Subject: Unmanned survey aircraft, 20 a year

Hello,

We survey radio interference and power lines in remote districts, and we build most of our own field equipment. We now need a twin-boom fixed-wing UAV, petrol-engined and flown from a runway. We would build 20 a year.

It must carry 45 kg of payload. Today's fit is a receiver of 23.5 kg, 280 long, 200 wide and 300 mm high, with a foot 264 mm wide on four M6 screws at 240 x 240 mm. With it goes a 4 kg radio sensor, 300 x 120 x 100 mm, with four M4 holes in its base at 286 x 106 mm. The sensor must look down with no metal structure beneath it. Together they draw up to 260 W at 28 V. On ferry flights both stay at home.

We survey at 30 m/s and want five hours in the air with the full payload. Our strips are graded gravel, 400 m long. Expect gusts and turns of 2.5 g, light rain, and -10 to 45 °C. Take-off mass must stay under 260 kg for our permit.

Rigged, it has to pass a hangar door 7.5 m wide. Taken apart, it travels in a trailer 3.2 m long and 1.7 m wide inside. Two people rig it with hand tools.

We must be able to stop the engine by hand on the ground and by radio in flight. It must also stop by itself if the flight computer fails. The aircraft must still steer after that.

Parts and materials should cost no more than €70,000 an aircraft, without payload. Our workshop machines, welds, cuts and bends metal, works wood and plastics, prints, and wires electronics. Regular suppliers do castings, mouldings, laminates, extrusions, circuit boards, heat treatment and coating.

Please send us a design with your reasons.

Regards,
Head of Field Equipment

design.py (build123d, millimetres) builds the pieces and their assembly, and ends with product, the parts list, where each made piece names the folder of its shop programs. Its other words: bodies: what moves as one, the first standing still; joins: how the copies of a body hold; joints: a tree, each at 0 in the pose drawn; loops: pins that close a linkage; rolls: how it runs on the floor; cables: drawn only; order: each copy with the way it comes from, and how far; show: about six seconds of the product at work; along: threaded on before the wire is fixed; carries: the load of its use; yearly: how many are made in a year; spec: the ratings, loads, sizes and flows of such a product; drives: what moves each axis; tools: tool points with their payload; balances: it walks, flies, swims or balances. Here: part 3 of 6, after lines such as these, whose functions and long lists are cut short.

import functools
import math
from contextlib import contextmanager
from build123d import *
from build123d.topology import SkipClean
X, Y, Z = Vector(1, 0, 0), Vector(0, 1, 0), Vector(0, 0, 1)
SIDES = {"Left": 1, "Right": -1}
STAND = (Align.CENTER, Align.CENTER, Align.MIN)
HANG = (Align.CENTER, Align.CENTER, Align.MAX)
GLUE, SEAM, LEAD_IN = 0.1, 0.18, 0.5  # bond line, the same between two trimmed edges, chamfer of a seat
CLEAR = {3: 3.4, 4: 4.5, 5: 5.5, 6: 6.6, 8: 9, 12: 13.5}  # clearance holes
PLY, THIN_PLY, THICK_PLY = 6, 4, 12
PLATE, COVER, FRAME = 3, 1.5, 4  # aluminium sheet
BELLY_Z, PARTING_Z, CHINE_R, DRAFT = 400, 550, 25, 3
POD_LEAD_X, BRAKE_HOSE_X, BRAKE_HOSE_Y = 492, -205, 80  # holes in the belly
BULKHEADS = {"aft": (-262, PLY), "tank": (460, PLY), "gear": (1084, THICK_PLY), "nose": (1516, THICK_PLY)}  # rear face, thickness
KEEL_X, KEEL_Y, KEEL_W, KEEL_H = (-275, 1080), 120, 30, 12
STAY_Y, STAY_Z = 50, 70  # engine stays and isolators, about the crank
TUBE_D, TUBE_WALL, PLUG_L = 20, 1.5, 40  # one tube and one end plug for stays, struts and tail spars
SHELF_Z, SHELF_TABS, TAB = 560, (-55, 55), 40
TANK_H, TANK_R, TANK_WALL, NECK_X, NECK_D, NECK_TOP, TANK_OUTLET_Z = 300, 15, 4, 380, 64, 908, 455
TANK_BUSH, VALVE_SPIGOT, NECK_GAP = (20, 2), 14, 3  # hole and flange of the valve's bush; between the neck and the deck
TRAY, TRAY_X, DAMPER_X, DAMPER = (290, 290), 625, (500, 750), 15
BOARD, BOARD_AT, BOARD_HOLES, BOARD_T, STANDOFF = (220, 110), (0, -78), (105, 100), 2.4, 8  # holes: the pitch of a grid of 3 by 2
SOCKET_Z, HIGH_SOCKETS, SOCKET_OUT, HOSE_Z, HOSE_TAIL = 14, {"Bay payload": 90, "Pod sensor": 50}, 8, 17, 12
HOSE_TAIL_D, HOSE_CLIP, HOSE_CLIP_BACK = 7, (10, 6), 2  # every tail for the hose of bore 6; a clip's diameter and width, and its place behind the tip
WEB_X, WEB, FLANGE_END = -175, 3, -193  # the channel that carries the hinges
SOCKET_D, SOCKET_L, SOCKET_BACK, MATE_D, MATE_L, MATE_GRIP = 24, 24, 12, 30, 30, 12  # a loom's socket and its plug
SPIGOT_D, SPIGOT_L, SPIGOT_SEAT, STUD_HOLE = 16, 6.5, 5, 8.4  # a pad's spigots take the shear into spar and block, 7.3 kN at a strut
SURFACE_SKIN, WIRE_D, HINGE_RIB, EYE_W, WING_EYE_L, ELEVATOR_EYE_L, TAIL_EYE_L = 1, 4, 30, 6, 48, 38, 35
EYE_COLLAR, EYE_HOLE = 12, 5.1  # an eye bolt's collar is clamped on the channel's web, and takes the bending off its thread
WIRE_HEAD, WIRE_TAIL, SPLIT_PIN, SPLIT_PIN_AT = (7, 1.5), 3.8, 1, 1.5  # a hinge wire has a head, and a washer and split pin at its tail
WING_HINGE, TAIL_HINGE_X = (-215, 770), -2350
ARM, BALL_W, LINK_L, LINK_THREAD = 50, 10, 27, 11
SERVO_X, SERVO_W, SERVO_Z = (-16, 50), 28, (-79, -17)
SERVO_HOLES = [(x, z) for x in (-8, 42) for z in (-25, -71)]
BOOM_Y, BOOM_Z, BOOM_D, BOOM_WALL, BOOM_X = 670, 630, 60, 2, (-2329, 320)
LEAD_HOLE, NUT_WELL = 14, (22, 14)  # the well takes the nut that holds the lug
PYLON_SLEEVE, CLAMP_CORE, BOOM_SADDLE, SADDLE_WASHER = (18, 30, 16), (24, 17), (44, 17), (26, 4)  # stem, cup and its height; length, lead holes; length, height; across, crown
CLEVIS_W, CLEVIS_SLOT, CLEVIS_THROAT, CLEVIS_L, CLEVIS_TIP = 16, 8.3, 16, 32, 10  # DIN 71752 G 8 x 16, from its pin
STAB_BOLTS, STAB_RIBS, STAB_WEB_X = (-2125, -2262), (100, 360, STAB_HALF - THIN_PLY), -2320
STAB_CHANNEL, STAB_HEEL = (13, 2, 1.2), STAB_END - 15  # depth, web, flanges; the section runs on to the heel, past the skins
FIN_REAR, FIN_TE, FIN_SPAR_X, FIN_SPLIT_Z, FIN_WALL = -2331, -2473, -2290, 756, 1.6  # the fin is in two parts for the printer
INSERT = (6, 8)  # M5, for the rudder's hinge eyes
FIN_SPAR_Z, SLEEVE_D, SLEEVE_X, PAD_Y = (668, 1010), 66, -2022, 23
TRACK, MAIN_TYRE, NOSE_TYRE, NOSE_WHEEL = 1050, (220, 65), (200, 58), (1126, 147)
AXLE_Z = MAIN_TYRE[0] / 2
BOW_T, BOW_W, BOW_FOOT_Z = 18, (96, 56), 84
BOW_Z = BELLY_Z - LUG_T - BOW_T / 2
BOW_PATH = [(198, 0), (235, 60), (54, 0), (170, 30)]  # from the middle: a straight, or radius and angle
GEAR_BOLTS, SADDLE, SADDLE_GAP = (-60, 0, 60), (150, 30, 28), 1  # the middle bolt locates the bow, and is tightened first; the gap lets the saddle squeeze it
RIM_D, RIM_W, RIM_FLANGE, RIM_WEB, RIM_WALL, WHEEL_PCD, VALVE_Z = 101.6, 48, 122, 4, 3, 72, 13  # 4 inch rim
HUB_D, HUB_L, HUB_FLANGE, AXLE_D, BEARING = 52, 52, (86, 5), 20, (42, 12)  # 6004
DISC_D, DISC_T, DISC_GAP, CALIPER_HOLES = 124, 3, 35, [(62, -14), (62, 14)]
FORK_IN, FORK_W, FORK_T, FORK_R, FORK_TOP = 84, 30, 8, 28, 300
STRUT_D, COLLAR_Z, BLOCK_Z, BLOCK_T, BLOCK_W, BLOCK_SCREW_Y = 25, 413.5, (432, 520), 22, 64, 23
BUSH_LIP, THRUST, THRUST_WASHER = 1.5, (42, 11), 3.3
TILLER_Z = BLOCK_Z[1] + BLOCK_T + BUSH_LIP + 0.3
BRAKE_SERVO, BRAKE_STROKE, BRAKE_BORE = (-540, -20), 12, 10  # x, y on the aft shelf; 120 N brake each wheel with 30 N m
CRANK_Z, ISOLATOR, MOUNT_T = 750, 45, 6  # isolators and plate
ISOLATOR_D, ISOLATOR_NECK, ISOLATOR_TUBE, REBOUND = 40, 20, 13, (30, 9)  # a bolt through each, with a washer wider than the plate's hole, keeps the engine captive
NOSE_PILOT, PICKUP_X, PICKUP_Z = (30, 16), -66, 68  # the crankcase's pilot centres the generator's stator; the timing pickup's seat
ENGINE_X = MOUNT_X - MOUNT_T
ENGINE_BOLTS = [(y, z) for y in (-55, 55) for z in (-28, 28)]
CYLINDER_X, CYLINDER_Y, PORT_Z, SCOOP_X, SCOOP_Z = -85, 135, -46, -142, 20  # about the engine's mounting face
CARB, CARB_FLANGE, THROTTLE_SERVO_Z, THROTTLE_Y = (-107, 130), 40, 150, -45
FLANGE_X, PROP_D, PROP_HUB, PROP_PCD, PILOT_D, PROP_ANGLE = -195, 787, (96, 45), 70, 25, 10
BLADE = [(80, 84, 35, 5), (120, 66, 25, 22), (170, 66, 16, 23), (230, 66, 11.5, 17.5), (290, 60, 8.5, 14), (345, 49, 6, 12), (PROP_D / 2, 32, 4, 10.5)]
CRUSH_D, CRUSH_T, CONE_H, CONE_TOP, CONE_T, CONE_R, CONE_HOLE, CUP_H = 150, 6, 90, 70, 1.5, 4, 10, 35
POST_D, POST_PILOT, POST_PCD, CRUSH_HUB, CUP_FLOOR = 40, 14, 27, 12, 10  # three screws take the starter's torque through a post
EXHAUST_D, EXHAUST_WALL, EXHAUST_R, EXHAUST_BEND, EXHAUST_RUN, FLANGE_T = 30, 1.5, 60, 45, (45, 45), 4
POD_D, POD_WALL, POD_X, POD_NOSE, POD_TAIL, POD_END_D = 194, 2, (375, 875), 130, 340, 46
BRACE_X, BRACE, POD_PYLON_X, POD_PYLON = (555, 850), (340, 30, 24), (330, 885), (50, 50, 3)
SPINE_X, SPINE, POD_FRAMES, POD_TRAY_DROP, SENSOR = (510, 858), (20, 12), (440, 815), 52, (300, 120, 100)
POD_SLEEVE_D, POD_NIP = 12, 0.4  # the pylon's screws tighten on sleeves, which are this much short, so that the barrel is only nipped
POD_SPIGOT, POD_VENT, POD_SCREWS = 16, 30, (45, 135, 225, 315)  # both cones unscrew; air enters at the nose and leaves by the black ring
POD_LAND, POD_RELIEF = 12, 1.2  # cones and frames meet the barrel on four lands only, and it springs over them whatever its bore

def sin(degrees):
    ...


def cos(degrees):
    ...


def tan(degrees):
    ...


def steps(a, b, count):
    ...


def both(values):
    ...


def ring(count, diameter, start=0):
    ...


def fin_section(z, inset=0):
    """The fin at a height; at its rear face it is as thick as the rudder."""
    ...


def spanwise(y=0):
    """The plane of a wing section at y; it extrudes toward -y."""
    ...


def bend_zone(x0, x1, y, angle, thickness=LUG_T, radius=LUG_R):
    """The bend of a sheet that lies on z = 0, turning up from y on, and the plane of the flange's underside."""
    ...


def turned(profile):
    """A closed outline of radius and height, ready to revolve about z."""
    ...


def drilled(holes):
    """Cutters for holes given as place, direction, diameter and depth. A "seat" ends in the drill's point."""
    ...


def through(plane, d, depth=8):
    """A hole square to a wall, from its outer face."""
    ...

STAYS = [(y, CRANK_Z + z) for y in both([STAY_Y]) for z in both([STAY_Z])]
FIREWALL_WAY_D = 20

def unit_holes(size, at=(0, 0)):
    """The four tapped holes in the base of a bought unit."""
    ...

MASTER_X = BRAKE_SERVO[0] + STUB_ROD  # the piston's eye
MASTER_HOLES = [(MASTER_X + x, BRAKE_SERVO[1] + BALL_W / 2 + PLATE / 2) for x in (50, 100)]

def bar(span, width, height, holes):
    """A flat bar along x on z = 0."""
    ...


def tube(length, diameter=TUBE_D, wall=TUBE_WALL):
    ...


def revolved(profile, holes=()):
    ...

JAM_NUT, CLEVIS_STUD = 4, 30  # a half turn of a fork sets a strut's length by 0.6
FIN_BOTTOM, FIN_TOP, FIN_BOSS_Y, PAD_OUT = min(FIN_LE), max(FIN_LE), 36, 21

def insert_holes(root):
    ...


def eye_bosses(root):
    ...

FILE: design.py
def make_fin():
    with BuildPart() as fin:
        loft([fin_section(z) for z in (FIN_SPLIT_Z, FIN_TOP)])
        for low, high in ((FIN_SPLIT_Z + 3, FIN_SPAR_Z[1] - 16), (FIN_SPAR_Z[1] - 10, FIN_TOP - 2)):
            loft([fin_section(z, FIN_WALL) for z in (low, high)], mode=Mode.SUBTRACT)
        add(eye_bosses(False))
        holes = [((FIN_SPAR_X, 0, FIN_SPLIT_Z), Z, TUBE_D + 2 * GLUE, FIN_SPAR_Z[1] - FIN_SPLIT_Z), ((FIN_SPAR_X + 40, 0, FIN_SPLIT_Z), Z, 12, FIN_SPAR_Z[1] - FIN_SPLIT_Z)]
        add(drilled(holes + insert_holes(False)), mode=Mode.SUBTRACT)
    return fin.part


def make_fin_spar():
    return tube(FIN_SPAR_Z[1] - FIN_SPAR_Z[0])


# ---------------------------------------------------------------- landing gear

def bow_stations():
    """For each stretch of the left half: its length so far, y, z and slope at a few places along the middle of the sheet."""
    s, y, z, slope, stretches = 0, 0, BOW_Z, 0, []
    for size, angle in BOW_PATH:
        if angle:
            rows = [(s + size * math.radians(a - slope), y + size * (sin(a) - sin(slope)), z + size * (cos(a) - cos(slope)), a) for a in steps(slope, slope + angle, 6)]
        else:
            rows = [(s + t, y + t * cos(slope), z - t * sin(slope), slope) for t in (0, size)]
        stretches.append(rows)
        s, y, z, slope = rows[-1]
    return stretches


BOW_END = bow_stations()[-1][-1]
PAD_FACE_Y = BOW_END[1] + BOW_T / 2
AXLE_REACH = TRACK / 2 - PAD_FACE_Y  # from the bow to the middle of the wheel


def bow_width(s):
    return BOW_W[0] + (BOW_W[1] - BOW_W[0]) * max(s - BOW_PATH[0][0], 0) / (BOW_END[0] - BOW_PATH[0][0])


def bow_foot():
    """The upright end about the axle, with an ear for the caliper."""
    top, low, half = BOW_END[2] - AXLE_Z, BOW_FOOT_Z - AXLE_Z, BOW_W[1] / 2
    with BuildSketch() as foot:
        Polygon((-half, top), (-half, low), (CALIPER_HOLES[0][0] + 12, low), (CALIPER_HOLES[0][0] + 12, top - 1), (half, top - 1), (half, top), align=None)
        fillet([v for v in foot.vertices() if v.Y < top - 0.5 and abs(v.X - half) > 1], 10)
    return foot.sketch


def bow_holes():
    places = [(0, 0, AXLE_D, "ream")] + [(x, z, CLEAR[6]) for x, z in CALIPER_HOLES]
    feet = [((x, side * PAD_FACE_Y, AXLE_Z + z), -Y * side, d, BOW_T, *how) for x, z, d, *how in places for side in SIDES.values()]
    return feet + [((0, y, BOW_Z + BOW_T / 2), -Z, CLEAR[8], BOW_T + 1) for y in both([KEEL_Y])]


def make_main_bow():
    with BuildPart() as bow:
        for rows in bow_stations():
            loft([Face.make_rect(bow_width(s), BOW_T, Plane((0, y, z), x_dir=X, z_dir=(0, cos(a), -sin(a)))) for s, y, z, a in rows])
        extrude(Pos(0, 0, AXLE_Z) * (spanwise(PAD_FACE_Y) * bow_foot()), amount=BOW_T, dir=-Y)
        mirror(about=Plane.XZ)
        add(drilled(bow_holes()), mode=Mode.SUBTRACT)
    return bow.part


SADDLE_SLOT, SADDLE_DEPTH = BOW_W[0] + 0.4, BOW_T - SADDLE_GAP


def saddle_outline():
    with BuildSketch() as outline:
        RectangleRounded(*SADDLE[:2], 8)
        with Locations([(x, 0) for x in GEAR_BOLTS]):
            Circle(CLEAR[8] / 2, mode=Mode.SUBTRACT)
    return outline.sketch


def make_gear_saddle():
    with BuildPart() as saddle:
        extrude(saddle_outline(), amount=SADDLE[2], dir=-Z)
        Box(SADDLE_SLOT, 50, SADDLE_DEPTH, align=HANG, mode=Mode.SUBTRACT)
    return saddle.part


# Wheel parts turn about z, which points outboard; z = 0 is the middle of the tyre.
RIM_HALF = [(HUB_D / 2 + 0.05, 0), (RIM_D / 2, 0), (RIM_D / 2, RIM_W / 2), (RIM_FLANGE / 2, RIM_W / 2), (RIM_FLANGE / 2, RIM_W / 2 + RIM_WALL),
            (RIM_D / 2 - RIM_WALL + 1, RIM_W / 2 + RIM_WALL), (RIM_D / 2 - RIM_WALL, RIM_W / 2 + RIM_WALL - 1), (RIM_D / 2 - RIM_WALL, RIM_WEB), (HUB_D / 2 + 0.05, RIM_WEB)]
WHEEL_BOLTS = ring(4, WHEEL_PCD, 45)
RIM_HOLES = [((x, y, RIM_WEB), -Z, CLEAR[6], RIM_WEB + 1) for x, y in WHEEL_BOLTS] + [((RIM_D / 2, 0, VALVE_Z), -X, 8, RIM_WALL + 2)]
SEAT_Z, SEAT_R, HUB_BACK = HUB_L / 2 - BEARING[1], BEARING[0] / 2 - 0.015, -RIM_WEB - HUB_FLANGE[1]  # seats at the tight end of N7: the brake warms the hub
HUB = [(SEAT_R + 0.5, HUB_L / 2), (HUB_D / 2 - 0.5, HUB_L / 2), (HUB_D / 2, HUB_L / 2 - 0.5), (HUB_D / 2, -RIM_WEB), (HUB_FLANGE[0] / 2, -RIM_WEB),
       (HUB_FLANGE[0] / 2, HUB_BACK), (HUB_D / 2, HUB_BACK), (HUB_D / 2, -HUB_L / 2), (SEAT_R + 0.5, -HUB_L / 2), (SEAT_R, 0.5 - HUB_L / 2),
       (SEAT_R, -SEAT_Z), (18.5, -SEAT_Z), (18.5, SEAT_Z), (SEAT_R, SEAT_Z), (SEAT_R, HUB_L / 2 - 0.5)]
HUB_HOLES = [((x, y, -RIM_WEB), -Z, CLEAR[6], HUB_FLANGE[1] + 1) for x, y in WHEEL_BOLTS]
JOURNAL = AXLE_D / 2 - 0.01
MAIN_AXLE = [(0, HUB_L / 2 - 0.5), (JOURNAL - 0.8, HUB_L / 2 - 0.5), (JOURNAL, HUB_L / 2 - 1.3), (JOURNAL, -HUB_L / 2), (13, -HUB_L / 2), (13, -HUB_L / 2 - 4), (17, -HUB_L / 2 - 8),
             (17, -AXLE_REACH), (JOURNAL, -AXLE_REACH), (JOURNAL, -AXLE_REACH - 9.2), (JOURNAL - 0.8, -AXLE_REACH - 10), (0, -AXLE_REACH - 10)]
MAIN_AXLE_TAPS = [((0, 0, HUB_L / 2 - 0.5), -Z, 8, 20, "tap"), ((0, 0, -AXLE_REACH - 10), Z, 12, 32, "tap")]
NOSE_AXLE = [(0, FORK_IN / 2), (JOURNAL - 0.8, FORK_IN / 2), (JOURNAL, FORK_IN / 2 - 0.8), (JOURNAL, 0.8 - FORK_IN / 2), (JOURNAL - 0.8, -FORK_IN / 2), (0, -FORK_IN / 2)]
NOSE_AXLE_TAPS = [((0, 0, way * FORK_IN / 2), -Z * way, 8, 20, "tap") for way in (1, -1)]
DISC_Z = HUB_BACK - DISC_GAP - DISC_T


def sleeve_profile(length):
    return [(AXLE_D / 2 + 0.15, length), (13, length), (13, 0), (AXLE_D / 2 + 0.15, 0)]


def make_rim_half():
    return revolved(RIM_HALF, RIM_HOLES)


def make_wheel_hub():
    return revolved(HUB, HUB_HOLES)


def make_main_axle():
    return revolved(MAIN_AXLE, MAIN_AXLE_TAPS)


def make_nose_axle():
    return revolved(NOSE_AXLE, NOSE_AXLE_TAPS)


def make_bearing_spacer():
    return revolved(sleeve_profile(2 * SEAT_Z))


def make_fork_spacer():
    return revolved(sleeve_profile((FORK_IN - HUB_L) / 2))


def make_brake_disc():
    with BuildPart() as disc:
        with BuildSketch():
            Circle(DISC_D / 2)
            Circle(HUB_D / 2, mode=Mode.SUBTRACT)
            with Locations(WHEEL_BOLTS):
                Circle(CLEAR[6] / 2, mode=Mode.SUBTRACT)
            with PolarLocations(DISC_D / 2 - 9, 12):
                Circle(2.5, mode=Mode.SUBTRACT)
        extrude(amount=DISC_T)
    return disc.part


# The nose leg stands about its steering axis.
FORK_DROP = NOSE_WHEEL[1] - 16
FORK_HOLES = [((0, side * (FORK_IN / 2 + FORK_T), NOSE_WHEEL[1]), -Y * side, CLEAR[8], FORK_T + 1) for side in (1, -1)] + [((0, 0, FORK_TOP), -Z, 16, FORK_T + 1)]
STRUT_R = STRUT_D / 2 - 0.02
NOSE_STRUT = [(0, TILLER_Z), (STRUT_R - 0.8, TILLER_Z), (STRUT_R, TILLER_Z - 0.8), (STRUT_R, COLLAR_Z + 6), (18, COLLAR_Z + 6), (18, COLLAR_Z), (STRUT_R, COLLAR_Z - 6),
              (STRUT_R, FORK_TOP), (7.9, FORK_TOP), (7.9, FORK_TOP - FORK_T), (0, FORK_TOP - FORK_T)]
STRUT_TAPS = [((0, y, TILLER_Z), -Z, 5, 12, "tap") for y in (-6.5, 6.5)]
BLOCK_BACK, BLOCK_BORE = sum(BULKHEADS["gear"]) - NOSE_WHEEL[0], 28
BLOCK_TAPS = [((BLOCK_BACK, y, BLOCK_T / 2), X, 6, 16, "tap") for y in both([BLOCK_SCREW_Y])]


def make_nose_fork():
    half, top, r = FORK_IN / 2 + FORK_T / 2, FORK_TOP - FORK_T / 2, FORK_R + FORK_T / 2
    with BuildPart() as fork:
        with BuildSketch(Plane.YZ):
            with BuildLine():
                FilletPolyline((-half, FORK_DROP), (-half, top), (half, top), (half, FORK_DROP), radius=r)
            trace(line_width=FORK_T)
        extrude(amount=FORK_W / 2, both=True)
        add(drilled(FORK_HOLES), mode=Mode.SUBTRACT)
    return fork.part


def make_nose_strut():
    return revolved(NOSE_STRUT, STRUT_TAPS)


def block_outline():
    with BuildSketch() as outline:
        Polygon((BLOCK_BACK, -BLOCK_W / 2), (-6, -BLOCK_W / 2), (24, -16), (24, 16), (-6, BLOCK_W / 2), (BLOCK_BACK, BLOCK_W / 2), align=None)
        fillet(outline.vertices().filter_by_position(Axis.X, -10, 30), 12)
    return outline.sketch


def make_steering_block():
    with BuildPart() as block:
        extrude(block_outline(), amount=BLOCK_T, dir=Z)
        Cylinder(BLOCK_BORE / 2, 2 * BLOCK_T + 2, mode=Mode.SUBTRACT)
        chamfer([edge for edge in block.edges().filter_by(GeomType.CIRCLE) if edge.is_closed], LEAD_IN)
        add(drilled(BLOCK_TAPS), mode=Mode.SUBTRACT)
    return block.part


def make_tiller():
    with BuildPart() as tiller:
        with BuildSketch():
            with BuildLine():
                CenterArc((0, 0), 18, 0, 360)
                CenterArc((ARM, 0), 8, 0, 360)
            make_hull()
            with Locations([at[:2] for at, *_ in STRUT_TAPS] + [(ARM, 0)]):
                Circle(2.55, mode=Mode.SUBTRACT)
        extrude(amount=PLATE)
    return tiller.part


# ---------------------------------------------------------------- engine installation

THROTTLE_SHAFT = Vector(ENGINE_X - SERVO_W / 2, THROTTLE_Y, CRANK_Z + THROTTLE_SERVO_Z)
THROTTLE_SCREWS = [(THROTTLE_Y - z, THROTTLE_SERVO_Z - x) for x, z in SERVO_HOLES]
STATOR_SCREWS, STATOR_SEAT, CARB_SCREWS = ring(3, 52, 90), 15, [(18, 19), (-18, -19)]
STATOR_TAPS = [((y, z, MOUNT_T), -Z, 4, MOUNT_T, "tap") for y, z in STATOR_SCREWS]
PORT_SCREW, SCOOP_W, SCOOP_R, SCOOP_BEND, SCOOP_RUN = 26, 84, 45, 78, (30, 85)
SCOOP_HOLES = (-25, 25)


def make_engine_plate():
    """y across and z up the sketch, about the crank."""
    with BuildPart() as plate:
        with BuildSketch():
            RectangleRounded(2 * STAY_Y + ISOLATOR_D, 2 * STAY_Z + ISOLATOR_D, ISOLATOR_D / 2)
            with Locations((3, THROTTLE_SERVO_Z - 30)):
                RectangleRounded(62, 100, 8)
            for places, d in (([(y, z - CRANK_Z) for y, z in STAYS], ISOLATOR_NECK + 0.5), (ENGINE_BOLTS, CLEAR[8]), (THROTTLE_SCREWS, CLEAR[4]), ([(0, 0)], NOSE_PILOT[0] + 0.5)):
                with Locations(places):
                    Circle(d / 2, mode=Mode.SUBTRACT)
            with Locations((0, STAY_Z - 4), (0, 4 - STAY_Z)):
                SlotOverall(50, 22, mode=Mode.SUBTRACT)
        extrude(amount=MOUNT_T)
        add(drilled(STATOR_TAPS), mode=Mode.SUBTRACT)
    return plate.part


def scoop_foot():
    with BuildSketch() as foot:
        with Locations((0, (SCOOP_RUN[0] - 12) / 2)):
            Rectangle(SCOOP_W, SCOOP_RUN[0] + 12)
        with Locations([(x, 0) for x in SCOOP_HOLES]):
            Circle(CLEAR[5] / 2, mode=Mode.SUBTRACT)
    return foot.sketch


def scoop_lip():
    with BuildSketch() as lip:
        Rectangle(SCOOP_W, SCOOP_RUN[1], align=(Align.CENTER, Align.MIN))
        fillet(lip.vertices().group_by(Axis.Y)[-1], 12)
    return lip.sketch


def make_cooling_scoop():
    """Its foot lies on z = 0; it turns up from y = SCOOP_RUN[0] on."""
    with BuildPart() as scoop:
        extrude(scoop_foot(), amount=COVER, dir=Z)
        zone, flange = bend_zone(-SCOOP_W / 2, SCOOP_W / 2, SCOOP_RUN[0], SCOOP_BEND, COVER, SCOOP_R)
        add(zone)
        extrude(flange * scoop_lip(), amount=COVER, dir=flange.z_dir)
    return scoop.part


def make_exhaust_flange():
    with BuildPart() as flange:
        with BuildSketch():
            with BuildLine():
                CenterArc((0, 0), EXHAUST_D / 2 + 6, 0, 360)
                for y in both([PORT_SCREW]):
                    CenterArc((0, y), 9, 0, 360)
            make_hull()
            Circle(EXHAUST_D / 2 + 0.1, mode=Mode.SUBTRACT)
            with Locations([(0, y) for y in both([PORT_SCREW])]):
                Circle(CLEAR[6] / 2, mode=Mode.SUBTRACT)
        extrude(amount=-FLANGE_T)
    return flange.part


def make_exhaust_pipe():
    with BuildPart() as pipe:
        with BuildLine(Plane.XZ) as path:
            down = Line((0, 0), (0, -EXHAUST_RUN[0]))
            bend = JernArc(down @ 1, down % 1, EXHAUST_R, -EXHAUST_BEND)
            Line(bend @ 1, bend @ 1 + (bend % 1) * EXHAUST_RUN[1])
        with BuildSketch():
            Circle(EXHAUST_D / 2)
            Circle(EXHAUST_D / 2 - EXHAUST_WALL, mode=Mode.SUBTRACT)
        sweep(path=path.line)
    return pipe.part


PROP_BOLTS, PROP_ROOT, BOLT_HOLE = ring(6, PROP_PCD, 30), 48, 8.2


def blade_section(radius, width, thickness, angle, land):
    """A blade's section with an upright land at each edge. The blade lies along x, pushes the air toward +z, and meets it with its +y edge."""
    middle, face, back = PROP_HUB[1] / 2 + (thickness - land) / 4, [], []
    for s in steps(0, 1, 8):
        y = width * (0.5 - s)
        z, bulge = middle - y * tan(angle), (thickness - land) * math.sin(math.pi * s ** 0.8) * (1 + 0.25 * abs(2 * s - 1))
        face.append(Vector(radius, y, z + land / 2 + 0.15 * bulge))
        back.append(Vector(radius, y, z - land / 2 - 0.85 * bulge))
    return Face(Wire([Edge.make_spline(face, parameters=list(range(9))), Edge.make_line(face[-1], back[-1]),
                      Edge.make_spline(back[::-1], parameters=list(range(9))), Edge.make_line(back[0], face[0])]))


def propeller_blank():
    width, height = PROP_HUB
    rows = [(r, w, t, a, max(1.6, t - 16)) for r, w, t, a in BLADE]
    with BuildPart() as blank:
        for rows in ([(PROP_ROOT, width, height, 0, height), *rows[:2]], rows[1:]):
            loft([blade_section(*row) for row in rows])
        add(blank.part.rotate(Axis.Z, 180))
        Box(2 * PROP_ROOT, width, height, align=STAND)
    return blank.part


def make_propeller():
    with BuildPart() as propeller:
        add(propeller_blank())
        with BuildSketch():
            Circle(PILOT_D / 2 + GLUE)
            with Locations(PROP_BOLTS):
                Circle(BOLT_HOLE / 2)
        extrude(amount=PROP_HUB[1], mode=Mode.SUBTRACT)
    return propeller.part


CONE_SLOPE = math.degrees(math.atan((CRUSH_D - CONE_TOP) / 2 / CONE_H))
CONE_FOOT = CRUSH_D / 2 - CONE_T / cos(CONE_SLOPE)
CONE_SEAT = CONE_FOOT - 0.04
CRUSH_PLATE = [(POST_PILOT / 2, 0), (CRUSH_D / 2, 0), (CRUSH_D / 2, CRUSH_T / 2), (CONE_SEAT, CRUSH_T / 2), (CONE_SEAT - CRUSH_T / 2 * tan(CONE_SLOPE), CRUSH_T),
               (POST_D / 2, CRUSH_T), (POST_D / 2, CRUSH_HUB), (POST_PILOT / 2, CRUSH_HUB)]
POST_SCREWS, POST_H = ring(3, POST_PCD), CRUSH_T / 2 + CONE_H - CONE_T - CRUSH_HUB
CRUSH_HOLES = [((x, y, CRUSH_T), -Z, CLEAR[8], CRUSH_T + 1) for x, y in PROP_BOLTS] + [((x, y, CRUSH_HUB), -Z, 6, CRUSH_HUB, "tap") for x, y in POST_SCREWS]
PIN_R, PILOT_R = CLEAR[8] / 2 - 0.05, POST_PILOT / 2 - 0.05
SPINNER_POST = [(0, POST_H + 8), (PIN_R - LEAD_IN, POST_H + 8), (PIN_R, POST_H + 8 - LEAD_IN), (PIN_R, POST_H), (POST_D / 2, POST_H),
                (POST_D / 2, 0), (PILOT_R, 0), (PILOT_R, LEAD_IN - 6), (PILOT_R - LEAD_IN, -6), (0, -6)]
STARTER_CUP = [(CLEAR[8] / 2, 0), (CONE_TOP / 2, 0), (CONE_TOP / 2, CUP_H - 2), (CONE_TOP / 2 - 2, CUP_H), (CONE_TOP / 2 - 7, CUP_H), (CONE_TOP / 2 - 13, CUP_FLOOR), (CLEAR[8] / 2, CUP_FLOOR)]


def post_holes(top, depth):
    return [((x, y, top), -Z, CLEAR[6], depth) for x, y in POST_SCREWS]


def make_crush_plate():
    return revolved(CRUSH_PLATE, CRUSH_HOLES)


def make_spinner_post():
    return revolved(SPINNER_POST, post_holes(POST_H, POST_H))


def cone_line(out):
    """Radius and height of the spinner's wall, this far out from its inside: hole, corner and rim."""
    rim, top = (CONE_FOOT + out * cos(CONE_SLOPE), out * sin(CONE_SLOPE)), CONE_H - CONE_T + out
    return [(CONE_HOLE / 2, top), (rim[0] - (top - rim[1]) * tan(CONE_SLOPE), top), rim]


def make_spinner():
    inside, outside = cone_line(0), cone_line(CONE_T)
    with BuildPart() as cone:
        with BuildSketch(Plane.XZ):
            with BuildLine():
                FilletPolyline(*inside, radius=CONE_R)
                FilletPolyline(*outside, radius=CONE_R + CONE_T)
                Line(inside[0], outside[0])
                Line(inside[-1], outside[-1])
            make_face()
        revolve(axis=Axis.Z)
        add(drilled(post_holes(CONE_H, CONE_T + 1)), mode=Mode.SUBTRACT)
    return cone.part


def make_starter_cup():
    return revolved(STARTER_CUP, post_holes(CUP_FLOOR, CUP_FLOOR))


# ---------------------------------------------------------------- pod, along x about its own axis

POD_R = POD_D / 2
POD_BORE = POD_R - POD_WALL - GLUE
POD_PYLON_Z = math.sqrt(POD_R ** 2 - (POD_PYLON[0] / 2 - POD_PYLON[2]) ** 2)  # its legs stand on the shell
SPINE_TOP = math.sqrt((POD_R - POD_WALL) ** 2 - (SPINE[0] / 2) ** 2)
POD_SLEEVE_L = POD_PYLON_Z + POD_PYLON[1] - POD_PYLON[2] - SPINE_TOP - POD_NIP
POD_Z = BELLY_Z - BRACE[2] - POD_PYLON[1] - POD_PYLON_Z
SENSOR_X = sum(POD_FRAMES) / 2 + PLY / 2


POD_SCREW_SPOTS = [Plane((x, POD_R * cos(a), POD_R * sin(a)), z_dir=(0, cos(a), sin(a))) for x in (POD_X[0] + POD_SPIGOT / 2, POD_X[1] - POD_SPIGOT / 2) for a in POD_SCREWS]


def pod_holes(top, bolt, lead):
    return [((x, 0, top), -Z, bolt, 6) for x in BRACE_X] + [((POD_LEAD_X, 0, top), -Z, lead, 6)]


BARREL_HOLES = pod_holes(POD_R, POD_SLEEVE_D + 1, LEAD_HOLE) + [through(spot, CLEAR[4]) for spot in POD_SCREW_SPOTS]
POD_PYLON_HOLES = pod_holes(POD_PYLON[1], CLEAR[6], MATE_D + 4)


def make_pod_barrel():
    with BuildPart() as barrel:
        with BuildSketch(Plane.YZ.offset(POD_X[0])):
            Circle(POD_R)
            Circle(POD_R - POD_WALL, mode=Mode.SUBTRACT)
        extrude(amount=POD_X[1] - POD_X[0])
        add(drilled(BARREL_HOLES), mode=Mode.SUBTRACT)
    return barrel.part


def spigot(wall=POD_WALL):
    bore = POD_BORE - POD_RELIEF - wall
    return [(POD_R, 0), (POD_BORE, 0), (POD_BORE, 1 - POD_SPIGOT), (POD_BORE - 1, -POD_SPIGOT), (bore, -POD_SPIGOT), (bore, 2), (POD_R - wall, 6)]


def pod_relief():
    """What a cone's spigot or a frame leaves free between its lands."""
    with BuildSketch() as relief:
        Circle(POD_R)
        Circle(POD_BORE - POD_RELIEF, mode=Mode.SUBTRACT)
        for angle in POD_SCREWS[:2]:
            Rectangle(2 * POD_D, POD_LAND, rotation=angle, mode=Mode.SUBTRACT)
    return relief.sketch


def cone_bosses(diameter, start, length):
    """Inside a cone's spigot, for its screws."""
    return [Solid.make_cylinder(diameter / 2, length, Plane((cos(a) * (POD_BORE - start), sin(a) * (POD_BORE - start), -POD_SPIGOT / 2), z_dir=(-cos(a), -sin(a), 0))) for a in POD_SCREWS]


def make_pod_nose():
    with BuildPart() as dome:
        with BuildSketch(Plane.XZ):
            Ellipse(POD_R, POD_NOSE)
            Ellipse(POD_R - POD_WALL, POD_NOSE - POD_WALL, mode=Mode.SUBTRACT)
            Rectangle(POD_D, POD_D, align=Align.MIN, mode=Mode.INTERSECT)
            Polygon(*spigot()[::-1], align=None)
        revolve(axis=Axis.Z)
        extrude(pod_relief(), amount=POD_SPIGOT, dir=-Z, mode=Mode.SUBTRACT)
        add(cone_bosses(10, 1, 9))
        add(cone_bosses(3.3, -1, 12), mode=Mode.SUBTRACT)
        Cylinder(POD_VENT / 2, POD_NOSE, align=STAND, mode=Mode.SUBTRACT)
    return dome.part


def make_pod_tail():
    end = POD_END_D / 2
    with BuildPart() as cone:
        with BuildSketch(Plane.XZ):
            with BuildLine():
                for wall in (0, POD_WALL):
                    TangentArc((POD_R - wall, 0), (end - wall, POD_TAIL), tangent=(0, 1))
                Line((POD_R, 0), (POD_R - POD_WALL, 0))
                Line((end, POD_TAIL), (end - POD_WALL, POD_TAIL))
            make_face()
            Polygon(*spigot()[::-1], align=None)
            with Locations((end - 4, POD_TAIL)):
                Rectangle(4, 8, align=(Align.MIN, Align.MAX))
        revolve(axis=Axis.Z)
        extrude(pod_relief(), amount=POD_SPIGOT, dir=-Z, mode=Mode.SUBTRACT)
        add(cone_bosses(10, 1, 9))
        add(cone_bosses(3.3, -1, 12), mode=Mode.SUBTRACT)
    return cone.part

POD_PLUG = [(POD_VENT / 2, 10), (POD_END_D / 2 - 5, 10), (POD_END_D / 2, 0), (POD_END_D / 2 - 4.1, 0), (POD_END_D / 2 - 4.1, -8), (POD_VENT / 2, -8)]


def make_pod_end_cap():
    return revolved(POD_PLUG)


def make_pod_frame():
    with BuildPart() as frame:
        with BuildSketch():
            Circle(POD_BORE)
            add(pod_relief(), mode=Mode.SUBTRACT)
            with Locations((0, SPINE_TOP)):
                Rectangle(SPINE[0] + 2 * GLUE, 2 * (SPINE[1] + GLUE), mode=Mode.SUBTRACT)
            with Locations((0, -POD_TRAY_DROP - PLY / 2)):
                Rectangle(2 * TAB + 2 * GLUE, PLY + 2 * GLUE, mode=Mode.SUBTRACT)
            with Locations((0, 14)):
                RectangleRounded(130, 96, 40, mode=Mode.SUBTRACT)
        extrude(amount=PLY)
    return frame.part


def make_pod_tray():
    with BuildPart() as tray:
        with BuildSketch():
            Rectangle(POD_FRAMES[1] - POD_FRAMES[0] - PLY, SENSOR[1] + 10)
            Rectangle(POD_FRAMES[1] - POD_FRAMES[0] + PLY, 2 * TAB)
            with Locations(unit_holes(SENSOR)):
                Circle(CLEAR[4] / 2, mode=Mode.SUBTRACT)
        extrude(amount=PLY)
    return tray.part


SPINE_TAPS = [((x, 0, SPINE[1]), -Z, 6, SPINE[1], "tap") for x in BRACE_X]


def make_pod_spine():
    return bar(SPINE_X, *SPINE, SPINE_TAPS)


def make_pod_sleeve():
    with BuildPart() as sleeve:
        Cylinder(POD_SLEEVE_D / 2, POD_SLEEVE_L, align=STAND)
        Hole(CLEAR[6] / 2)
    return sleeve.part


def make_pod_pylon():
    width, height, wall = POD_PYLON
    with BuildPart() as pylon:
        with BuildSketch(Plane.YZ.offset(POD_PYLON_X[0])):
            Rectangle(width, height, align=(Align.CENTER, Align.MIN))
            Rectangle(width - 2 * wall, height - wall, align=(Align.CENTER, Align.MIN), mode=Mode.SUBTRACT)
        extrude(amount=POD_PYLON_X[1] - POD_PYLON_X[0])
        add(drilled(POD_PYLON_HOLES), mode=Mode.SUBTRACT)
    return pylon.part


BRACE_HOLES = [((0, y, 0), -Z, CLEAR[6], BRACE[2]) for y in (-KEEL_Y, 0, KEEL_Y)]
BRACE_BEVEL, COUNTERSINK = 55, 13.6


def make_pod_brace():
    """It hangs under z = 0."""
    length, width, height = BRACE
    with BuildPart() as brace:
        with BuildSketch(Plane.YZ):
            Trapezoid(length, height, 90 - BRACE_BEVEL, rotation=180, align=(Align.CENTER, Align.MIN))
        extrude(amount=width / 2, both=True)
        add(drilled(BRACE_HOLES), mode=Mode.SUBTRACT)
        CounterSinkHole(CLEAR[6] / 2, COUNTERSINK / 2, height, 90)
    return brace.part


# ---------------------------------------------------------------- standard parts

HEADS = {"Cap screw": ("ISO4762", {3: (5.5, 3, 2.5), 4: (7, 4, 3), 5: (8.5, 5, 4), 6: (10, 6, 5), 8: (13, 8, 6), 12: (18, 12, 10)}),
         "Button screw": ("ISO7380", {4: (7.6, 2.2, 2.5), 8: (14, 4.4, 5)}), "Countersunk screw": ("ISO10642", {6: (13.44, 3.72, 4)})}  # across, high, key
NUTS = {"Lock nut": ("ISO7040", {5: (8, 4.7, 6.2), 6: (10, 5.2, 7), 8: (13, 6.8, 9.2)}), "Full lock nut": ("ISO7042", {8: (13, 6.8, 8)}),
        "Thin nut": ("ISO4035", {5: (8, 2.5, 2.5), 8: (13, JAM_NUT, JAM_NUT)})}  # flats, body, overall
WASHERS = {4: (4.3, 9, 0.8), 6: (6.4, 12, 1.6), 8: (8.4, 16, 1.6)}
HEAVY_WASHER, LUG_WASHER, SNUBBER, LARGE_WASHER = (13, 30, 6), (8.4, 21, 4), (8.4, REBOUND[0], 3), (8.4, 24, 2)


def make_screw(kind, d, length):
    across, high, key = HEADS[kind][1][d]
    r, top = across / 2, high * (kind != "Countersunk screw")
    head = {"Cap screw": [(d / 2, 0), (r, 0), (r, 0.9 * high), (r - 0.1 * high, high)],
            "Button screw": [(d / 2, 0), (r, 0), (r, 0.15 * high), (0.9 * r, 0.4 * high), (0.7 * r, 0.78 * high), (0.42 * r, high)],
            "Countersunk screw": [(d / 2, -high), (r, 0)]}[kind]
    with BuildPart() as screw:
        revolve(turned([(0, -length), (0.4 * d, -length), (d / 2, 0.1 * d - length), *head, (0, top)]), Axis.Z)
        with BuildSketch(Plane.XY.offset(top)):
            RegularPolygon(key / 2, 6, major_radius=False)
        extrude(amount=-0.55 * high, mode=Mode.SUBTRACT)
    return screw.part


def make_tapping_screw():
    return revolved([(0, -13), (2.1, -10), (2.1, 0), (4, 0), (4, 1.8), (2.6, 3.1), (0, 3.1)])


def make_nut(kind, d):
    flats, body, overall = NUTS[kind][1][d]
    with BuildPart() as nut:
        with BuildSketch():
            RegularPolygon(flats / 2, 6, major_radius=False)
        extrude(amount=body)
        Cylinder(0.46 * flats, overall, align=STAND)
        Cylinder(d / 2, overall, align=STAND, mode=Mode.SUBTRACT)
    return nut.part


def annulus(bore, outside, height):
    return revolved([(bore / 2, 0), (outside / 2, 0), (outside / 2, height), (bore / 2, height)])


def make_washer(d):
    return annulus(*WASHERS[d])


def make_stud(d, length):
    with BuildPart() as stud:
        Cylinder(d / 2, length, align=HANG)
    return stud.part


def make_axle_washer():
    return annulus(*LARGE_WASHER)


def make_heavy_washer():
    return annulus(*HEAVY_WASHER)


def make_lug_washer():
    return annulus(*LUG_WASHER)


def make_snubbing_washer():
    return annulus(*SNUBBER)


def make_split_pin():
    """Along x through a hinge wire, its legs bent back round it."""
    r, reach = 0.43 * SPLIT_PIN, WIRE_D / 2 + 0.3
    with BuildPart() as pin:
        with BuildSketch():
            Circle(WIRE_D / 2 + 0.5)
            Circle(WIRE_D / 2 + 0.05, mode=Mode.SUBTRACT)
            split(bisect_by=Plane.YZ.offset(0.4 * WIRE_D), keep=Keep.BOTTOM)
        extrude(amount=r + 0.01, both=True)
        Cylinder(r, 2 * reach, rotation=(0, 90, 0))
        with Locations((reach + 0.7, 0)):
            Cylinder(0.9, 2 * r - 0.1)
            Cylinder(0.35, 1, mode=Mode.SUBTRACT)
    return pin.part


def make_disc_spacer():
    return annulus(6.4, 12, DISC_GAP)


def make_curved_washer():
    with BuildPart() as washer:
        with Locations((0, 0, BOOM_D / 2 + SADDLE_WASHER[1])):
            Cylinder(SADDLE_WASHER[0] / 2, 8, align=HANG)
            Cylinder(STUD_HOLE / 2, 8, align=HANG, mode=Mode.SUBTRACT)
        Cylinder(BOOM_D / 2, 40, rotation=(0, 90, 0), mode=Mode.SUBTRACT)
    return washer.part


RIVET_NUT_D = 4  # thread
RIVET_NUT_BODY = 5.9  # body diameter
RIVET_NUT_HEAD = 9  # head diameter
RIVET_NUT_HT = 1  # head thickness
RIVET_NUT_L = 11  # whole length before setting
RIVET_NUT_TL = 4.5  # threaded length, at the far end
RIVET_NUT_NECK = 4.7  # bore of the thin-walled neck


def make_rivet_nut_nut():
    with BuildPart() as nut:
        Cylinder(RIVET_NUT_HEAD / 2, RIVET_NUT_HT, align=(Align.CENTER, Align.CENTER, Align.MIN))
        Cylinder(RIVET_NUT_BODY / 2, RIVET_NUT_L - RIVET_NUT_HT, align=(Align.CENTER, Align.CENTER, Align.MAX))
        chamfer(nut.faces().sort_by(Axis.Z)[0].edges(), 0.4)
        with Locations((0, 0, (RIVET_NUT_HT - RIVET_NUT_L) / 2 - 0.3)):
            with PolarLocations(RIVET_NUT_BODY / 2, 24):  # straight knurl
                Box(0.3, 0.06 * RIVET_NUT_BODY, RIVET_NUT_L - RIVET_NUT_HT - 0.6, mode=Mode.SUBTRACT)
        Cylinder(RIVET_NUT_D / 2, 3 * RIVET_NUT_L, mode=Mode.SUBTRACT)
        with Locations((0, 0, RIVET_NUT_HT - RIVET_NUT_L + RIVET_NUT_TL)):  # the neck that folds
            Cylinder(RIVET_NUT_NECK / 2, RIVET_NUT_L, align=(Align.CENTER, Align.CENTER, Align.MIN), mode=Mode.SUBTRACT)
    return nut.part


def make_insert():
    with BuildPart() as insert:
        Cylinder(INSERT[0] / 2, INSERT[1], align=HANG)
        Cylinder(2.5, INSERT[1], align=HANG, mode=Mode.SUBTRACT)
    return insert.part


def make_standoff():
    with BuildPart() as post:
        with BuildSketch():
            RegularPolygon(2.75, 6, major_radius=False)
        extrude(amount=STANDOFF)
        Cylinder(1.5, 6, align=HANG)
        with Locations((0, 0, STANDOFF)):
            Cylinder(1.5, 6, align=HANG, mode=Mode.SUBTRACT)
    return post.part


def rubber_mount(size, d, stud, thread):
    r = size / 2
    return revolved([(0, -stud), (d / 2, -stud), (d / 2, 0), (r, 0), (r, size), (d / 2, size), (d / 2, size - thread), (0, size - thread)])


def grommet(hole, length):
    r = 1.03 * hole / 2
    return revolved([(r - 2, 2), (r + 3, 2), (r + 3, 0), (r, 0), (r, 1 - length), (r - 1, -length), (r - 2, -length)])


def make_firewall_grommet():
    return grommet(FIREWALL_WAY_D, 12)


def make_pylon_grommet():
    return grommet(LEAD_HOLE, 13)


def make_tank_bush():
    """Its wall is squeezed by 15% between the tank and the valve."""
    hole, flange = TANK_BUSH
    bore, r = VALVE_SPIGOT / 2 - 0.3, hole / 2 + 0.25
    return revolved([(bore, flange), (r + 3, flange), (r + 3, 0), (r, 0), (r, -TANK_WALL - 1), (bore, -TANK_WALL - 1)])


def make_neck_seal():
    """It keeps spilt fuel out of the fuselage, stretched by 3% and squeezed by 25%."""
    return annulus(NECK_D - 2, NECK_D + 2 * NECK_GAP, 7)


def make_tray_damper():
    return rubber_mount(DAMPER, 4, 10, 6)


def make_engine_isolator():
    """Rubber on a flanged steel tube; its neck lies in the engine plate."""
    neck, top = ISOLATOR + MOUNT_T, ISOLATOR + MOUNT_T + REBOUND[1]
    return revolved([(STUD_HOLE / 2, 0), (ISOLATOR_D / 2, 0), (ISOLATOR_D / 2, ISOLATOR), (ISOLATOR_NECK / 2, ISOLATOR), (ISOLATOR_NECK / 2, neck),
                     (ISOLATOR_TUBE / 2, neck), (ISOLATOR_TUBE / 2, top), (STUD_HOLE / 2, top)])


def make_rebound_ring():
    """The washer squeezes it by 1."""
    return annulus(ISOLATOR_TUBE + 0.2, REBOUND[0], REBOUND[1] + 1)


def make_bearing_inner_ring():
    return annulus(AXLE_D, 27, BEARING[1])


def make_bearing_outer_ring():
    bore, r, width = 13.55, BEARING[0] / 2, BEARING[1]
    return revolved([(bore, 0.3), (18, 0.3), (18, 0), (r, 0), (r, width), (18, width), (18, width - 0.3), (bore, width - 0.3)])


def make_steering_bush():
    r = STRUT_D / 2 + 0.02
    return revolved([(17.5, 0), (17.5, BUSH_LIP), (r, BUSH_LIP), (r, -20), (BLOCK_BORE / 2 + 0.03, -20), (BLOCK_BORE / 2 + 0.03, 0)])


def make_thrust_shaft_washer():
    """With the cage and its balls."""
    low, high = THRUST_WASHER, THRUST[1] - THRUST_WASHER
    return revolved([(STRUT_D / 2, 0), (THRUST[0] / 2, 0), (THRUST[0] / 2, low), (19.5, low), (19.5, high), (14, high), (14, low), (STRUT_D / 2, low)])


def make_thrust_housing_washer():
    return annulus(STRUT_D + 1, THRUST[0], THRUST_WASHER)


WING_REACH, ELEVATOR_REACH = WEB_X - WEB - WING_HINGE[0], STAB_WEB_X - STAB_CHANNEL[1] - TAIL_HINGE_X  # from the hinge to the web


def make_hinge_eye(length, reach=0, nose=0):
    """Its bore is z, its shank +x. A collar stands between the surface's nose and the web."""
    with BuildPart() as eye:
        Cylinder(6, EYE_W)
        with Locations(Plane.YZ):
            Cylinder(2.5, length, align=STAND)
        if reach:
            with Locations(Plane.YZ.offset(reach)):
                Cylinder(EYE_W / 2 - 0.05, reach, align=HANG)
                Cylinder(EYE_COLLAR / 2, reach - nose - 2, align=HANG)
        Cylinder(WIRE_D / 2 + 0.03, EYE_W, mode=Mode.SUBTRACT)
    return eye.part


def make_link_socket():
    with BuildPart() as socket:
        Cylinder(8, 6)
        with Locations(Plane.YZ.offset(6.5)):
            Cylinder(4.3, LINK_L - 6.5, align=STAND)
        with Locations(Plane.YZ.offset(LINK_L)):
            Cylinder(2.5, LINK_THREAD, align=HANG, mode=Mode.SUBTRACT)
        Sphere(5.53, mode=Mode.SUBTRACT)
    return socket.part


def make_link_ball():
    with BuildPart() as ball:
        with BuildSketch(Plane.XZ):
            Circle(5.5)
            Rectangle(7.5, BALL_W)
            with Locations((2.5, 0)):
                Rectangle(8, BALL_W, align=(Align.MIN, Align.CENTER), mode=Mode.INTERSECT)
        revolve(axis=Axis.Z)
    return ball.part


def make_strut_end():
    """A clevis fork; its pin is z, its thread +x."""
    with BuildPart() as fork:
        with BuildSketch():
            with Locations((-CLEVIS_TIP, 0)):
                Rectangle(CLEVIS_TIP + CLEVIS_L - 12, CLEVIS_W, align=(Align.MIN, Align.CENTER))
            chamfer(vertices().group_by(Axis.X)[0], 4)
        extrude(amount=CLEVIS_W / 2, both=True)
        with Locations(Plane.YZ.offset(CLEVIS_L)):
            Cylinder(7, 12, align=HANG)
            Cylinder(4, CLEVIS_L - CLEVIS_THROAT, align=HANG, mode=Mode.SUBTRACT)
        Box(2 * CLEVIS_THROAT, CLEVIS_W, CLEVIS_SLOT, mode=Mode.SUBTRACT)
        Cylinder(4.02, CLEVIS_W, mode=Mode.SUBTRACT)
    return fork.part


def tyre(diameter, width):
    middle, tall = (diameter + RIM_D) / 4, (diameter - RIM_D) / 4
    r = min(tall, width / 2) - 1
    with BuildPart() as cover:
        with BuildSketch(Plane.XZ):
            with Locations((middle, 0)):
                RectangleRounded(2 * tall, width, r)
            with Locations((0.99 * RIM_D / 2, 0)):  # the beads are stretched onto the rim
                Rectangle(16, RIM_W, align=(Align.MIN, Align.CENTER))
            with Locations((middle, 0)):
                RectangleRounded(2 * tall - 12, width - 12, r - 6, mode=Mode.SUBTRACT)
            with Locations([(RIM_D / 2 + 4, z) for z in both([RIM_W])]):
                Rectangle(16, RIM_W, mode=Mode.SUBTRACT)
            with Locations([(diameter / 2 - r + r * cos(a), way * (width / 2 - r + r * sin(a))) for a in (10, 32) for way in (1, -1)]):
                Circle(1.5, mode=Mode.SUBTRACT)
        revolve(axis=Axis.Z)
    return cover.part


def make_main_tyre():
    return tyre(*MAIN_TYRE)


def make_nose_tyre():
    return tyre(*NOSE_TYRE)


def make_tyre_valve():
    with BuildPart() as valve:
        with Locations(Plane((RIM_D / 2 - 0.2, 0, VALVE_Z), z_dir=-X)):
            Cylinder(4, 12, align=STAND)
        with Locations((WHEEL_PCD / 2 + 2, 0, VALVE_Z - 4)):
            Cylinder(3.8, 18, align=STAND)
    return valve.part


def make_brake_caliper():
    """In a wheel's coordinates."""
    with BuildPart() as caliper:
        with BuildSketch(Plane.XY.offset(-AXLE_REACH)):
            with Locations((CALIPER_HOLES[0][0], 0)):
                RectangleRounded(30, 46, 8)
        extrude(amount=AXLE_REACH + DISC_Z + DISC_T + 5)
        with Locations((0, 0, DISC_Z - 0.3)):
            Box(DISC_D + 4, 60, DISC_T + 0.6, align=STAND, mode=Mode.SUBTRACT)
        with Locations([(x, y, -AXLE_REACH) for x, y in CALIPER_HOLES]):
            Cylinder(3, 12, align=STAND, mode=Mode.SUBTRACT)
    return caliper.part


def make_servo_case():
    (x0, x1), (z0, z1) = SERVO_X, SERVO_Z
    with BuildPart() as case:
        with BuildSketch(Plane.XY.offset(z0)):
            with Locations(((x0 + x1) / 2, 0)):
                RectangleRounded(x1 - x0, SERVO_W, 3)
        extrude(amount=z1 - z0)
        with Locations((0, 0, z1)):
            Cylinder(5.05, 6, align=HANG, mode=Mode.SUBTRACT)
        with Locations(Plane((x1, 0, (z0 + z1) / 2), z_dir=X)):
            Cylinder(4.5, 4, align=STAND)  # the lead's gland
        with Locations([Plane((x, y, z), z_dir=Y * y) for x, z in SERVO_HOLES for y in both([SERVO_W / 2])]):
            Cylinder(2, 10, align=HANG, mode=Mode.SUBTRACT)
    return case.part


def lever(shaft_d, shaft_from):
    """A shaft with its arm, under z = 0 as the ball of its link requires."""
    with BuildPart() as arm:
        with BuildSketch(Plane.XY.offset(-BALL_W / 2)):
            with BuildLine():
                CenterArc((0, 0), 8, 0, 360)
                CenterArc((ARM, 0), 6, 0, 360)
            make_hull()
            with Locations((ARM, 0)):
                Circle(2.52, mode=Mode.SUBTRACT)
        extrude(amount=-PLATE)
        with Locations((0, 0, -BALL_W / 2)):
            Cylinder(8, 10, align=HANG)
            Cylinder(shaft_d / 2, -BALL_W / 2 - shaft_from, align=HANG)
    return arm.part


def make_servo_output():
    return lever(10, SERVO_Z[1] - 6)


def make_brake_cylinder():
    """Placed like a servo: the piston's eye at the origin, the bore along +x, the shelf at -y."""
    axis, foot = -BALL_W / 2 - PLATE / 2, -ARM - SERVO_W / 2
    with BuildPart() as body:
        with Locations(Plane((35, 0, axis), z_dir=X)):
            Cylinder(13, 80, align=STAND)
        with Locations((75, foot, axis)):
            Box(66, -foot, 14, align=(Align.CENTER, Align.MIN, Align.CENTER))
        with Locations(Plane((95, 0, axis), z_dir=Y)):
            Cylinder(11, 38, align=STAND)  # reservoir
        with Locations(Plane((35, 0, axis), z_dir=X)):
            Cylinder(3.05, 15, align=STAND, mode=Mode.SUBTRACT)
            with Locations((0, 0, 15)):
                Cylinder(BRAKE_BORE / 2 + 0.05, 15 + BRAKE_STROKE, align=STAND, mode=Mode.SUBTRACT)
        with Locations([Plane((x - MASTER_X, foot, axis), z_dir=Y) for x, _ in MASTER_HOLES]):
            Cylinder(2, 9, align=STAND, mode=Mode.SUBTRACT)
    return body.part


def make_brake_piston():
    with BuildPart() as piston:
        with BuildSketch(Plane.XY.offset(-BALL_W / 2)):
            with Locations((6, 0)):
                SlotOverall(24, 12)
            Circle(2.52, mode=Mode.SUBTRACT)
        extrude(amount=-PLATE)
        with Locations(Plane((14, 0, -BALL_W / 2 - PLATE / 2), z_dir=X)):
            Cylinder(3, 36, align=STAND)
            with Locations((0, 0, 36)):
                Cylinder(BRAKE_BORE / 2, 15, align=STAND)
    return piston.part


# The engine lies about its crank, with its mounting face at x = 0.
CASE_R, CASE_L, CRANK_R, STUB = 62, 150, 12.5, (10, 36)
CARB_FOOT, CARB_INLET = 66, Plane((22, 0, -18), z_dir=X)


def make_engine():
    with BuildPart() as engine:
        with BuildSketch(Plane.YZ):
            RectangleRounded(132, 80, 12)
        extrude(amount=-14)
        with Locations(Plane.YZ):
            Cylinder(NOSE_PILOT[0] / 2 - 0.02, NOSE_PILOT[1], align=STAND)
        with Locations((PICKUP_X, 0)):
            Cylinder(10, PICKUP_Z, align=STAND)
        revolve(Rot(0, -90, 0) * turned([(0, 0), (46, 0), (CASE_R, 30), (CASE_R, CASE_L - 25), (36, CASE_L), (28, -FLANGE_X - 14), (0, -FLANGE_X - 14)]), Axis.X)
        with Locations((CARB[0], 0, 0)):
            Box(52, 52, CARB_FOOT, align=STAND)
        for side in SIDES.values():
            barrel = Plane((CYLINDER_X, 0, 0), x_dir=X, z_dir=Y * side)
            with Locations(barrel):
                Cylinder(38, 190, align=STAND)
                with Locations((0, 0, 190)):
                    Cylinder(10, 14, align=STAND)  # spark plug
                    with Locations((0, 0, 14)):
                        Cylinder(7, 18, align=STAND)
            with BuildSketch(*[barrel.offset(y) for y in range(80, 190, 12)]):
                RectangleRounded(104, 92, 24)
            extrude(amount=3)  # cooling fins
            with Locations((CYLINDER_X, side * CYLINDER_Y, PORT_Z)):
                Box(44, 70, 24, align=STAND)
                Cylinder(EXHAUST_D / 2 - EXHAUST_WALL, 14, align=STAND, mode=Mode.SUBTRACT)
                with Locations([(0, y) for y in both([PORT_SCREW])]):
                    Cylinder(3, 14, align=STAND, mode=Mode.SUBTRACT)
            with Locations([Plane((SCOOP_X, side * CYLINDER_Y + y, SCOOP_Z), z_dir=X) for y in SCOOP_HOLES]):
                Cylinder(7, 32, align=STAND)
                Cylinder(2.5, 12, align=STAND, mode=Mode.SUBTRACT)
        with Locations([Plane((0, y, z), z_dir=X) for y, z in ENGINE_BOLTS]):
            Cylinder(9, 22, align=HANG)
            Cylinder(4, 18, align=HANG, mode=Mode.SUBTRACT)
        with Locations([(CARB[0] + x, y, CARB_FOOT) for x, y in CARB_SCREWS]):
            Cylinder(2.5, 12, align=HANG, mode=Mode.SUBTRACT)
        with Locations((PICKUP_X, 0)):
            Cylinder(6, PICKUP_Z, align=STAND, mode=Mode.SUBTRACT)
        Cylinder(CRANK_R + 0.04, 500, rotation=(0, 90, 0), mode=Mode.SUBTRACT)
        with Locations((CYLINDER_X, 0)):
            Cylinder(45.5, 60.1, rotation=(0, 90, 0), mode=Mode.SUBTRACT)
    return engine.part


def make_crankshaft():
    r, stub = STUB
    rows = [(0, -stub), (r, -stub), (r, -stub + 16), (CRANK_R, -stub + 16), (CRANK_R, -CYLINDER_X - 30), (45, -CYLINDER_X - 30), (45, 30 - CYLINDER_X), (CRANK_R, 30 - CYLINDER_X),
            (CRANK_R, -FLANGE_X - 13), (45, -FLANGE_X - 13), (45, -FLANGE_X), (PILOT_D / 2, -FLANGE_X), (PILOT_D / 2, 20 - FLANGE_X), (0, 20 - FLANGE_X)]
    with BuildPart() as crank:
        revolve(Rot(0, -90, 0) * turned(rows), Axis.X)
        with Locations([Plane((FLANGE_X, y, z), z_dir=X) for z, y in PROP_BOLTS]):
            Cylinder(4, 13, align=STAND, mode=Mode.SUBTRACT)
        with Locations(Plane((stub, 0, 0), z_dir=X)):
            Cylinder(4, 18, align=HANG, mode=Mode.SUBTRACT)
        with Locations((stub, 0, r)):
            Box(32, 2 * r, 4, mode=Mode.SUBTRACT)  # a flat drives the generator
    return crank.part


PICKUP_L, PICKUP_TOP = 21, 12  # its tip stands 2 from the crank's web


def make_timing_pickup():
    with BuildPart() as pickup:
        with BuildSketch():
            RegularPolygon(8.5, 6, major_radius=False)
        extrude(amount=5)
        Cylinder(5, PICKUP_TOP, align=STAND)
        Cylinder(6, PICKUP_L, align=HANG)
    return pickup.part


def make_carburettor():
    """About its throttle shaft."""
    foot = CARB_FOOT - CARB[1]
    with BuildPart() as carb:
        with BuildSketch(Plane.XY.offset(foot)):
            RectangleRounded(52, 52, 8)
            with Locations(CARB_SCREWS):
                Circle(2.7, mode=Mode.SUBTRACT)
        extrude(amount=6)
        with Locations((0, 0, foot)):
            Cylinder(CARB_FLANGE / 2 + 1, 14 - foot, align=STAND)
        with Locations((0, 0, -6)):
            Box(44, 26, 40)
        with Locations((0, 0, 14)):
            Cylinder(CARB_FLANGE / 2, 6, align=STAND)
        Cylinder(8, -2 * THROTTLE_Y - 34, rotation=(90, 0, 0))
        Cylinder(3.03, 80, rotation=(90, 0, 0), mode=Mode.SUBTRACT)
        with Locations(CARB_INLET):
            Cylinder(HOSE_TAIL_D / 2, HOSE_TAIL, align=STAND)  # fuel inlet
    return carb.part


def make_throttle_shaft():
    return lever(6, 2 * THROTTLE_Y + 17)


def make_air_filter():
    r = CARB_FLANGE / 2 - 0.4
    return revolved([(r, 0), (r + 5, 0), (36, 6), (36, 24), (30, 28), (0, 28), (0, 6), (r, 6)])


def make_plug_cap():
    with BuildPart() as cap:
        Cylinder(10, 26, align=STAND)
        with Locations(Plane((0, 0, 18), z_dir=X)):
            Cylinder(7, 30, align=STAND)
        Cylinder(6.8, 18, align=STAND, mode=Mode.SUBTRACT)
    return cap.part


def make_generator_stator():
    with BuildPart() as stator:
        revolve(turned([(NOSE_PILOT[0] / 2, 0), (31, 0), (31, 4), (42, 4), (42, 20), (21, 20), (21, 12), (NOSE_PILOT[0] / 2, 12)]), Axis.Z)
        with Locations((0, 0, 12)):
            with PolarLocations(39, 12):
                Box(10, 4, 16.2, mode=Mode.SUBTRACT)  # between the poles
        with Locations((0, -45, 0)):
            Box(10, 34, 2.5, align=STAND)
        with Locations((0, -57, 0)):
            Box(14, 10, 12, align=STAND)  # the lead's plug
        with Locations(STATOR_SCREWS):
            Cylinder(CLEAR[4] / 2, 20, align=STAND, mode=Mode.SUBTRACT)
            with Locations((0, 0, STATOR_SEAT)):
                Cylinder(4.2, 10, align=STAND, mode=Mode.SUBTRACT)
    return stator.part


def make_generator_rotor():
    r, stub = STUB
    top = stub - MOUNT_T + 0.5
    with BuildPart() as rotor:
        revolve(turned([(r + 0.02, top - 16.5), (18, top - 16.5), (18, 23), (43, 23), (43, 3), (49, 3), (49, 27), (18, 27), (18, top), (r + 0.02, top)]), Axis.Z)
        with Locations((0, r - 1.97, top)):
            Box(14, 3, 16.5, align=(Align.CENTER, Align.MIN, Align.MAX))
    return rotor.part


def instrument(size, sockets, fins=0, socket_z=SOCKET_Z):
    """A cased unit on z = 0 with four tapped holes under it. sockets: their places across its rear end."""
    length, width, height = size
    with BuildPart() as case:
        with BuildSketch():
            RectangleRounded(length, width, 4)
        extrude(amount=height)
        if fins:
            with Locations((0, 0, height)):
                with GridLocations(0, width / (fins + 1), 1, fins):
                    Box(length, width / (fins + 1) - 3, 20, mode=Mode.SUBTRACT)
        with Locations([Plane((-length / 2, y, socket_z), z_dir=-X) for y in sockets]):
            Cylinder(6, SOCKET_OUT, align=STAND)
        with Locations(unit_holes(size)):
            Cylinder(2, 9, align=STAND, mode=Mode.SUBTRACT)
    return case.part
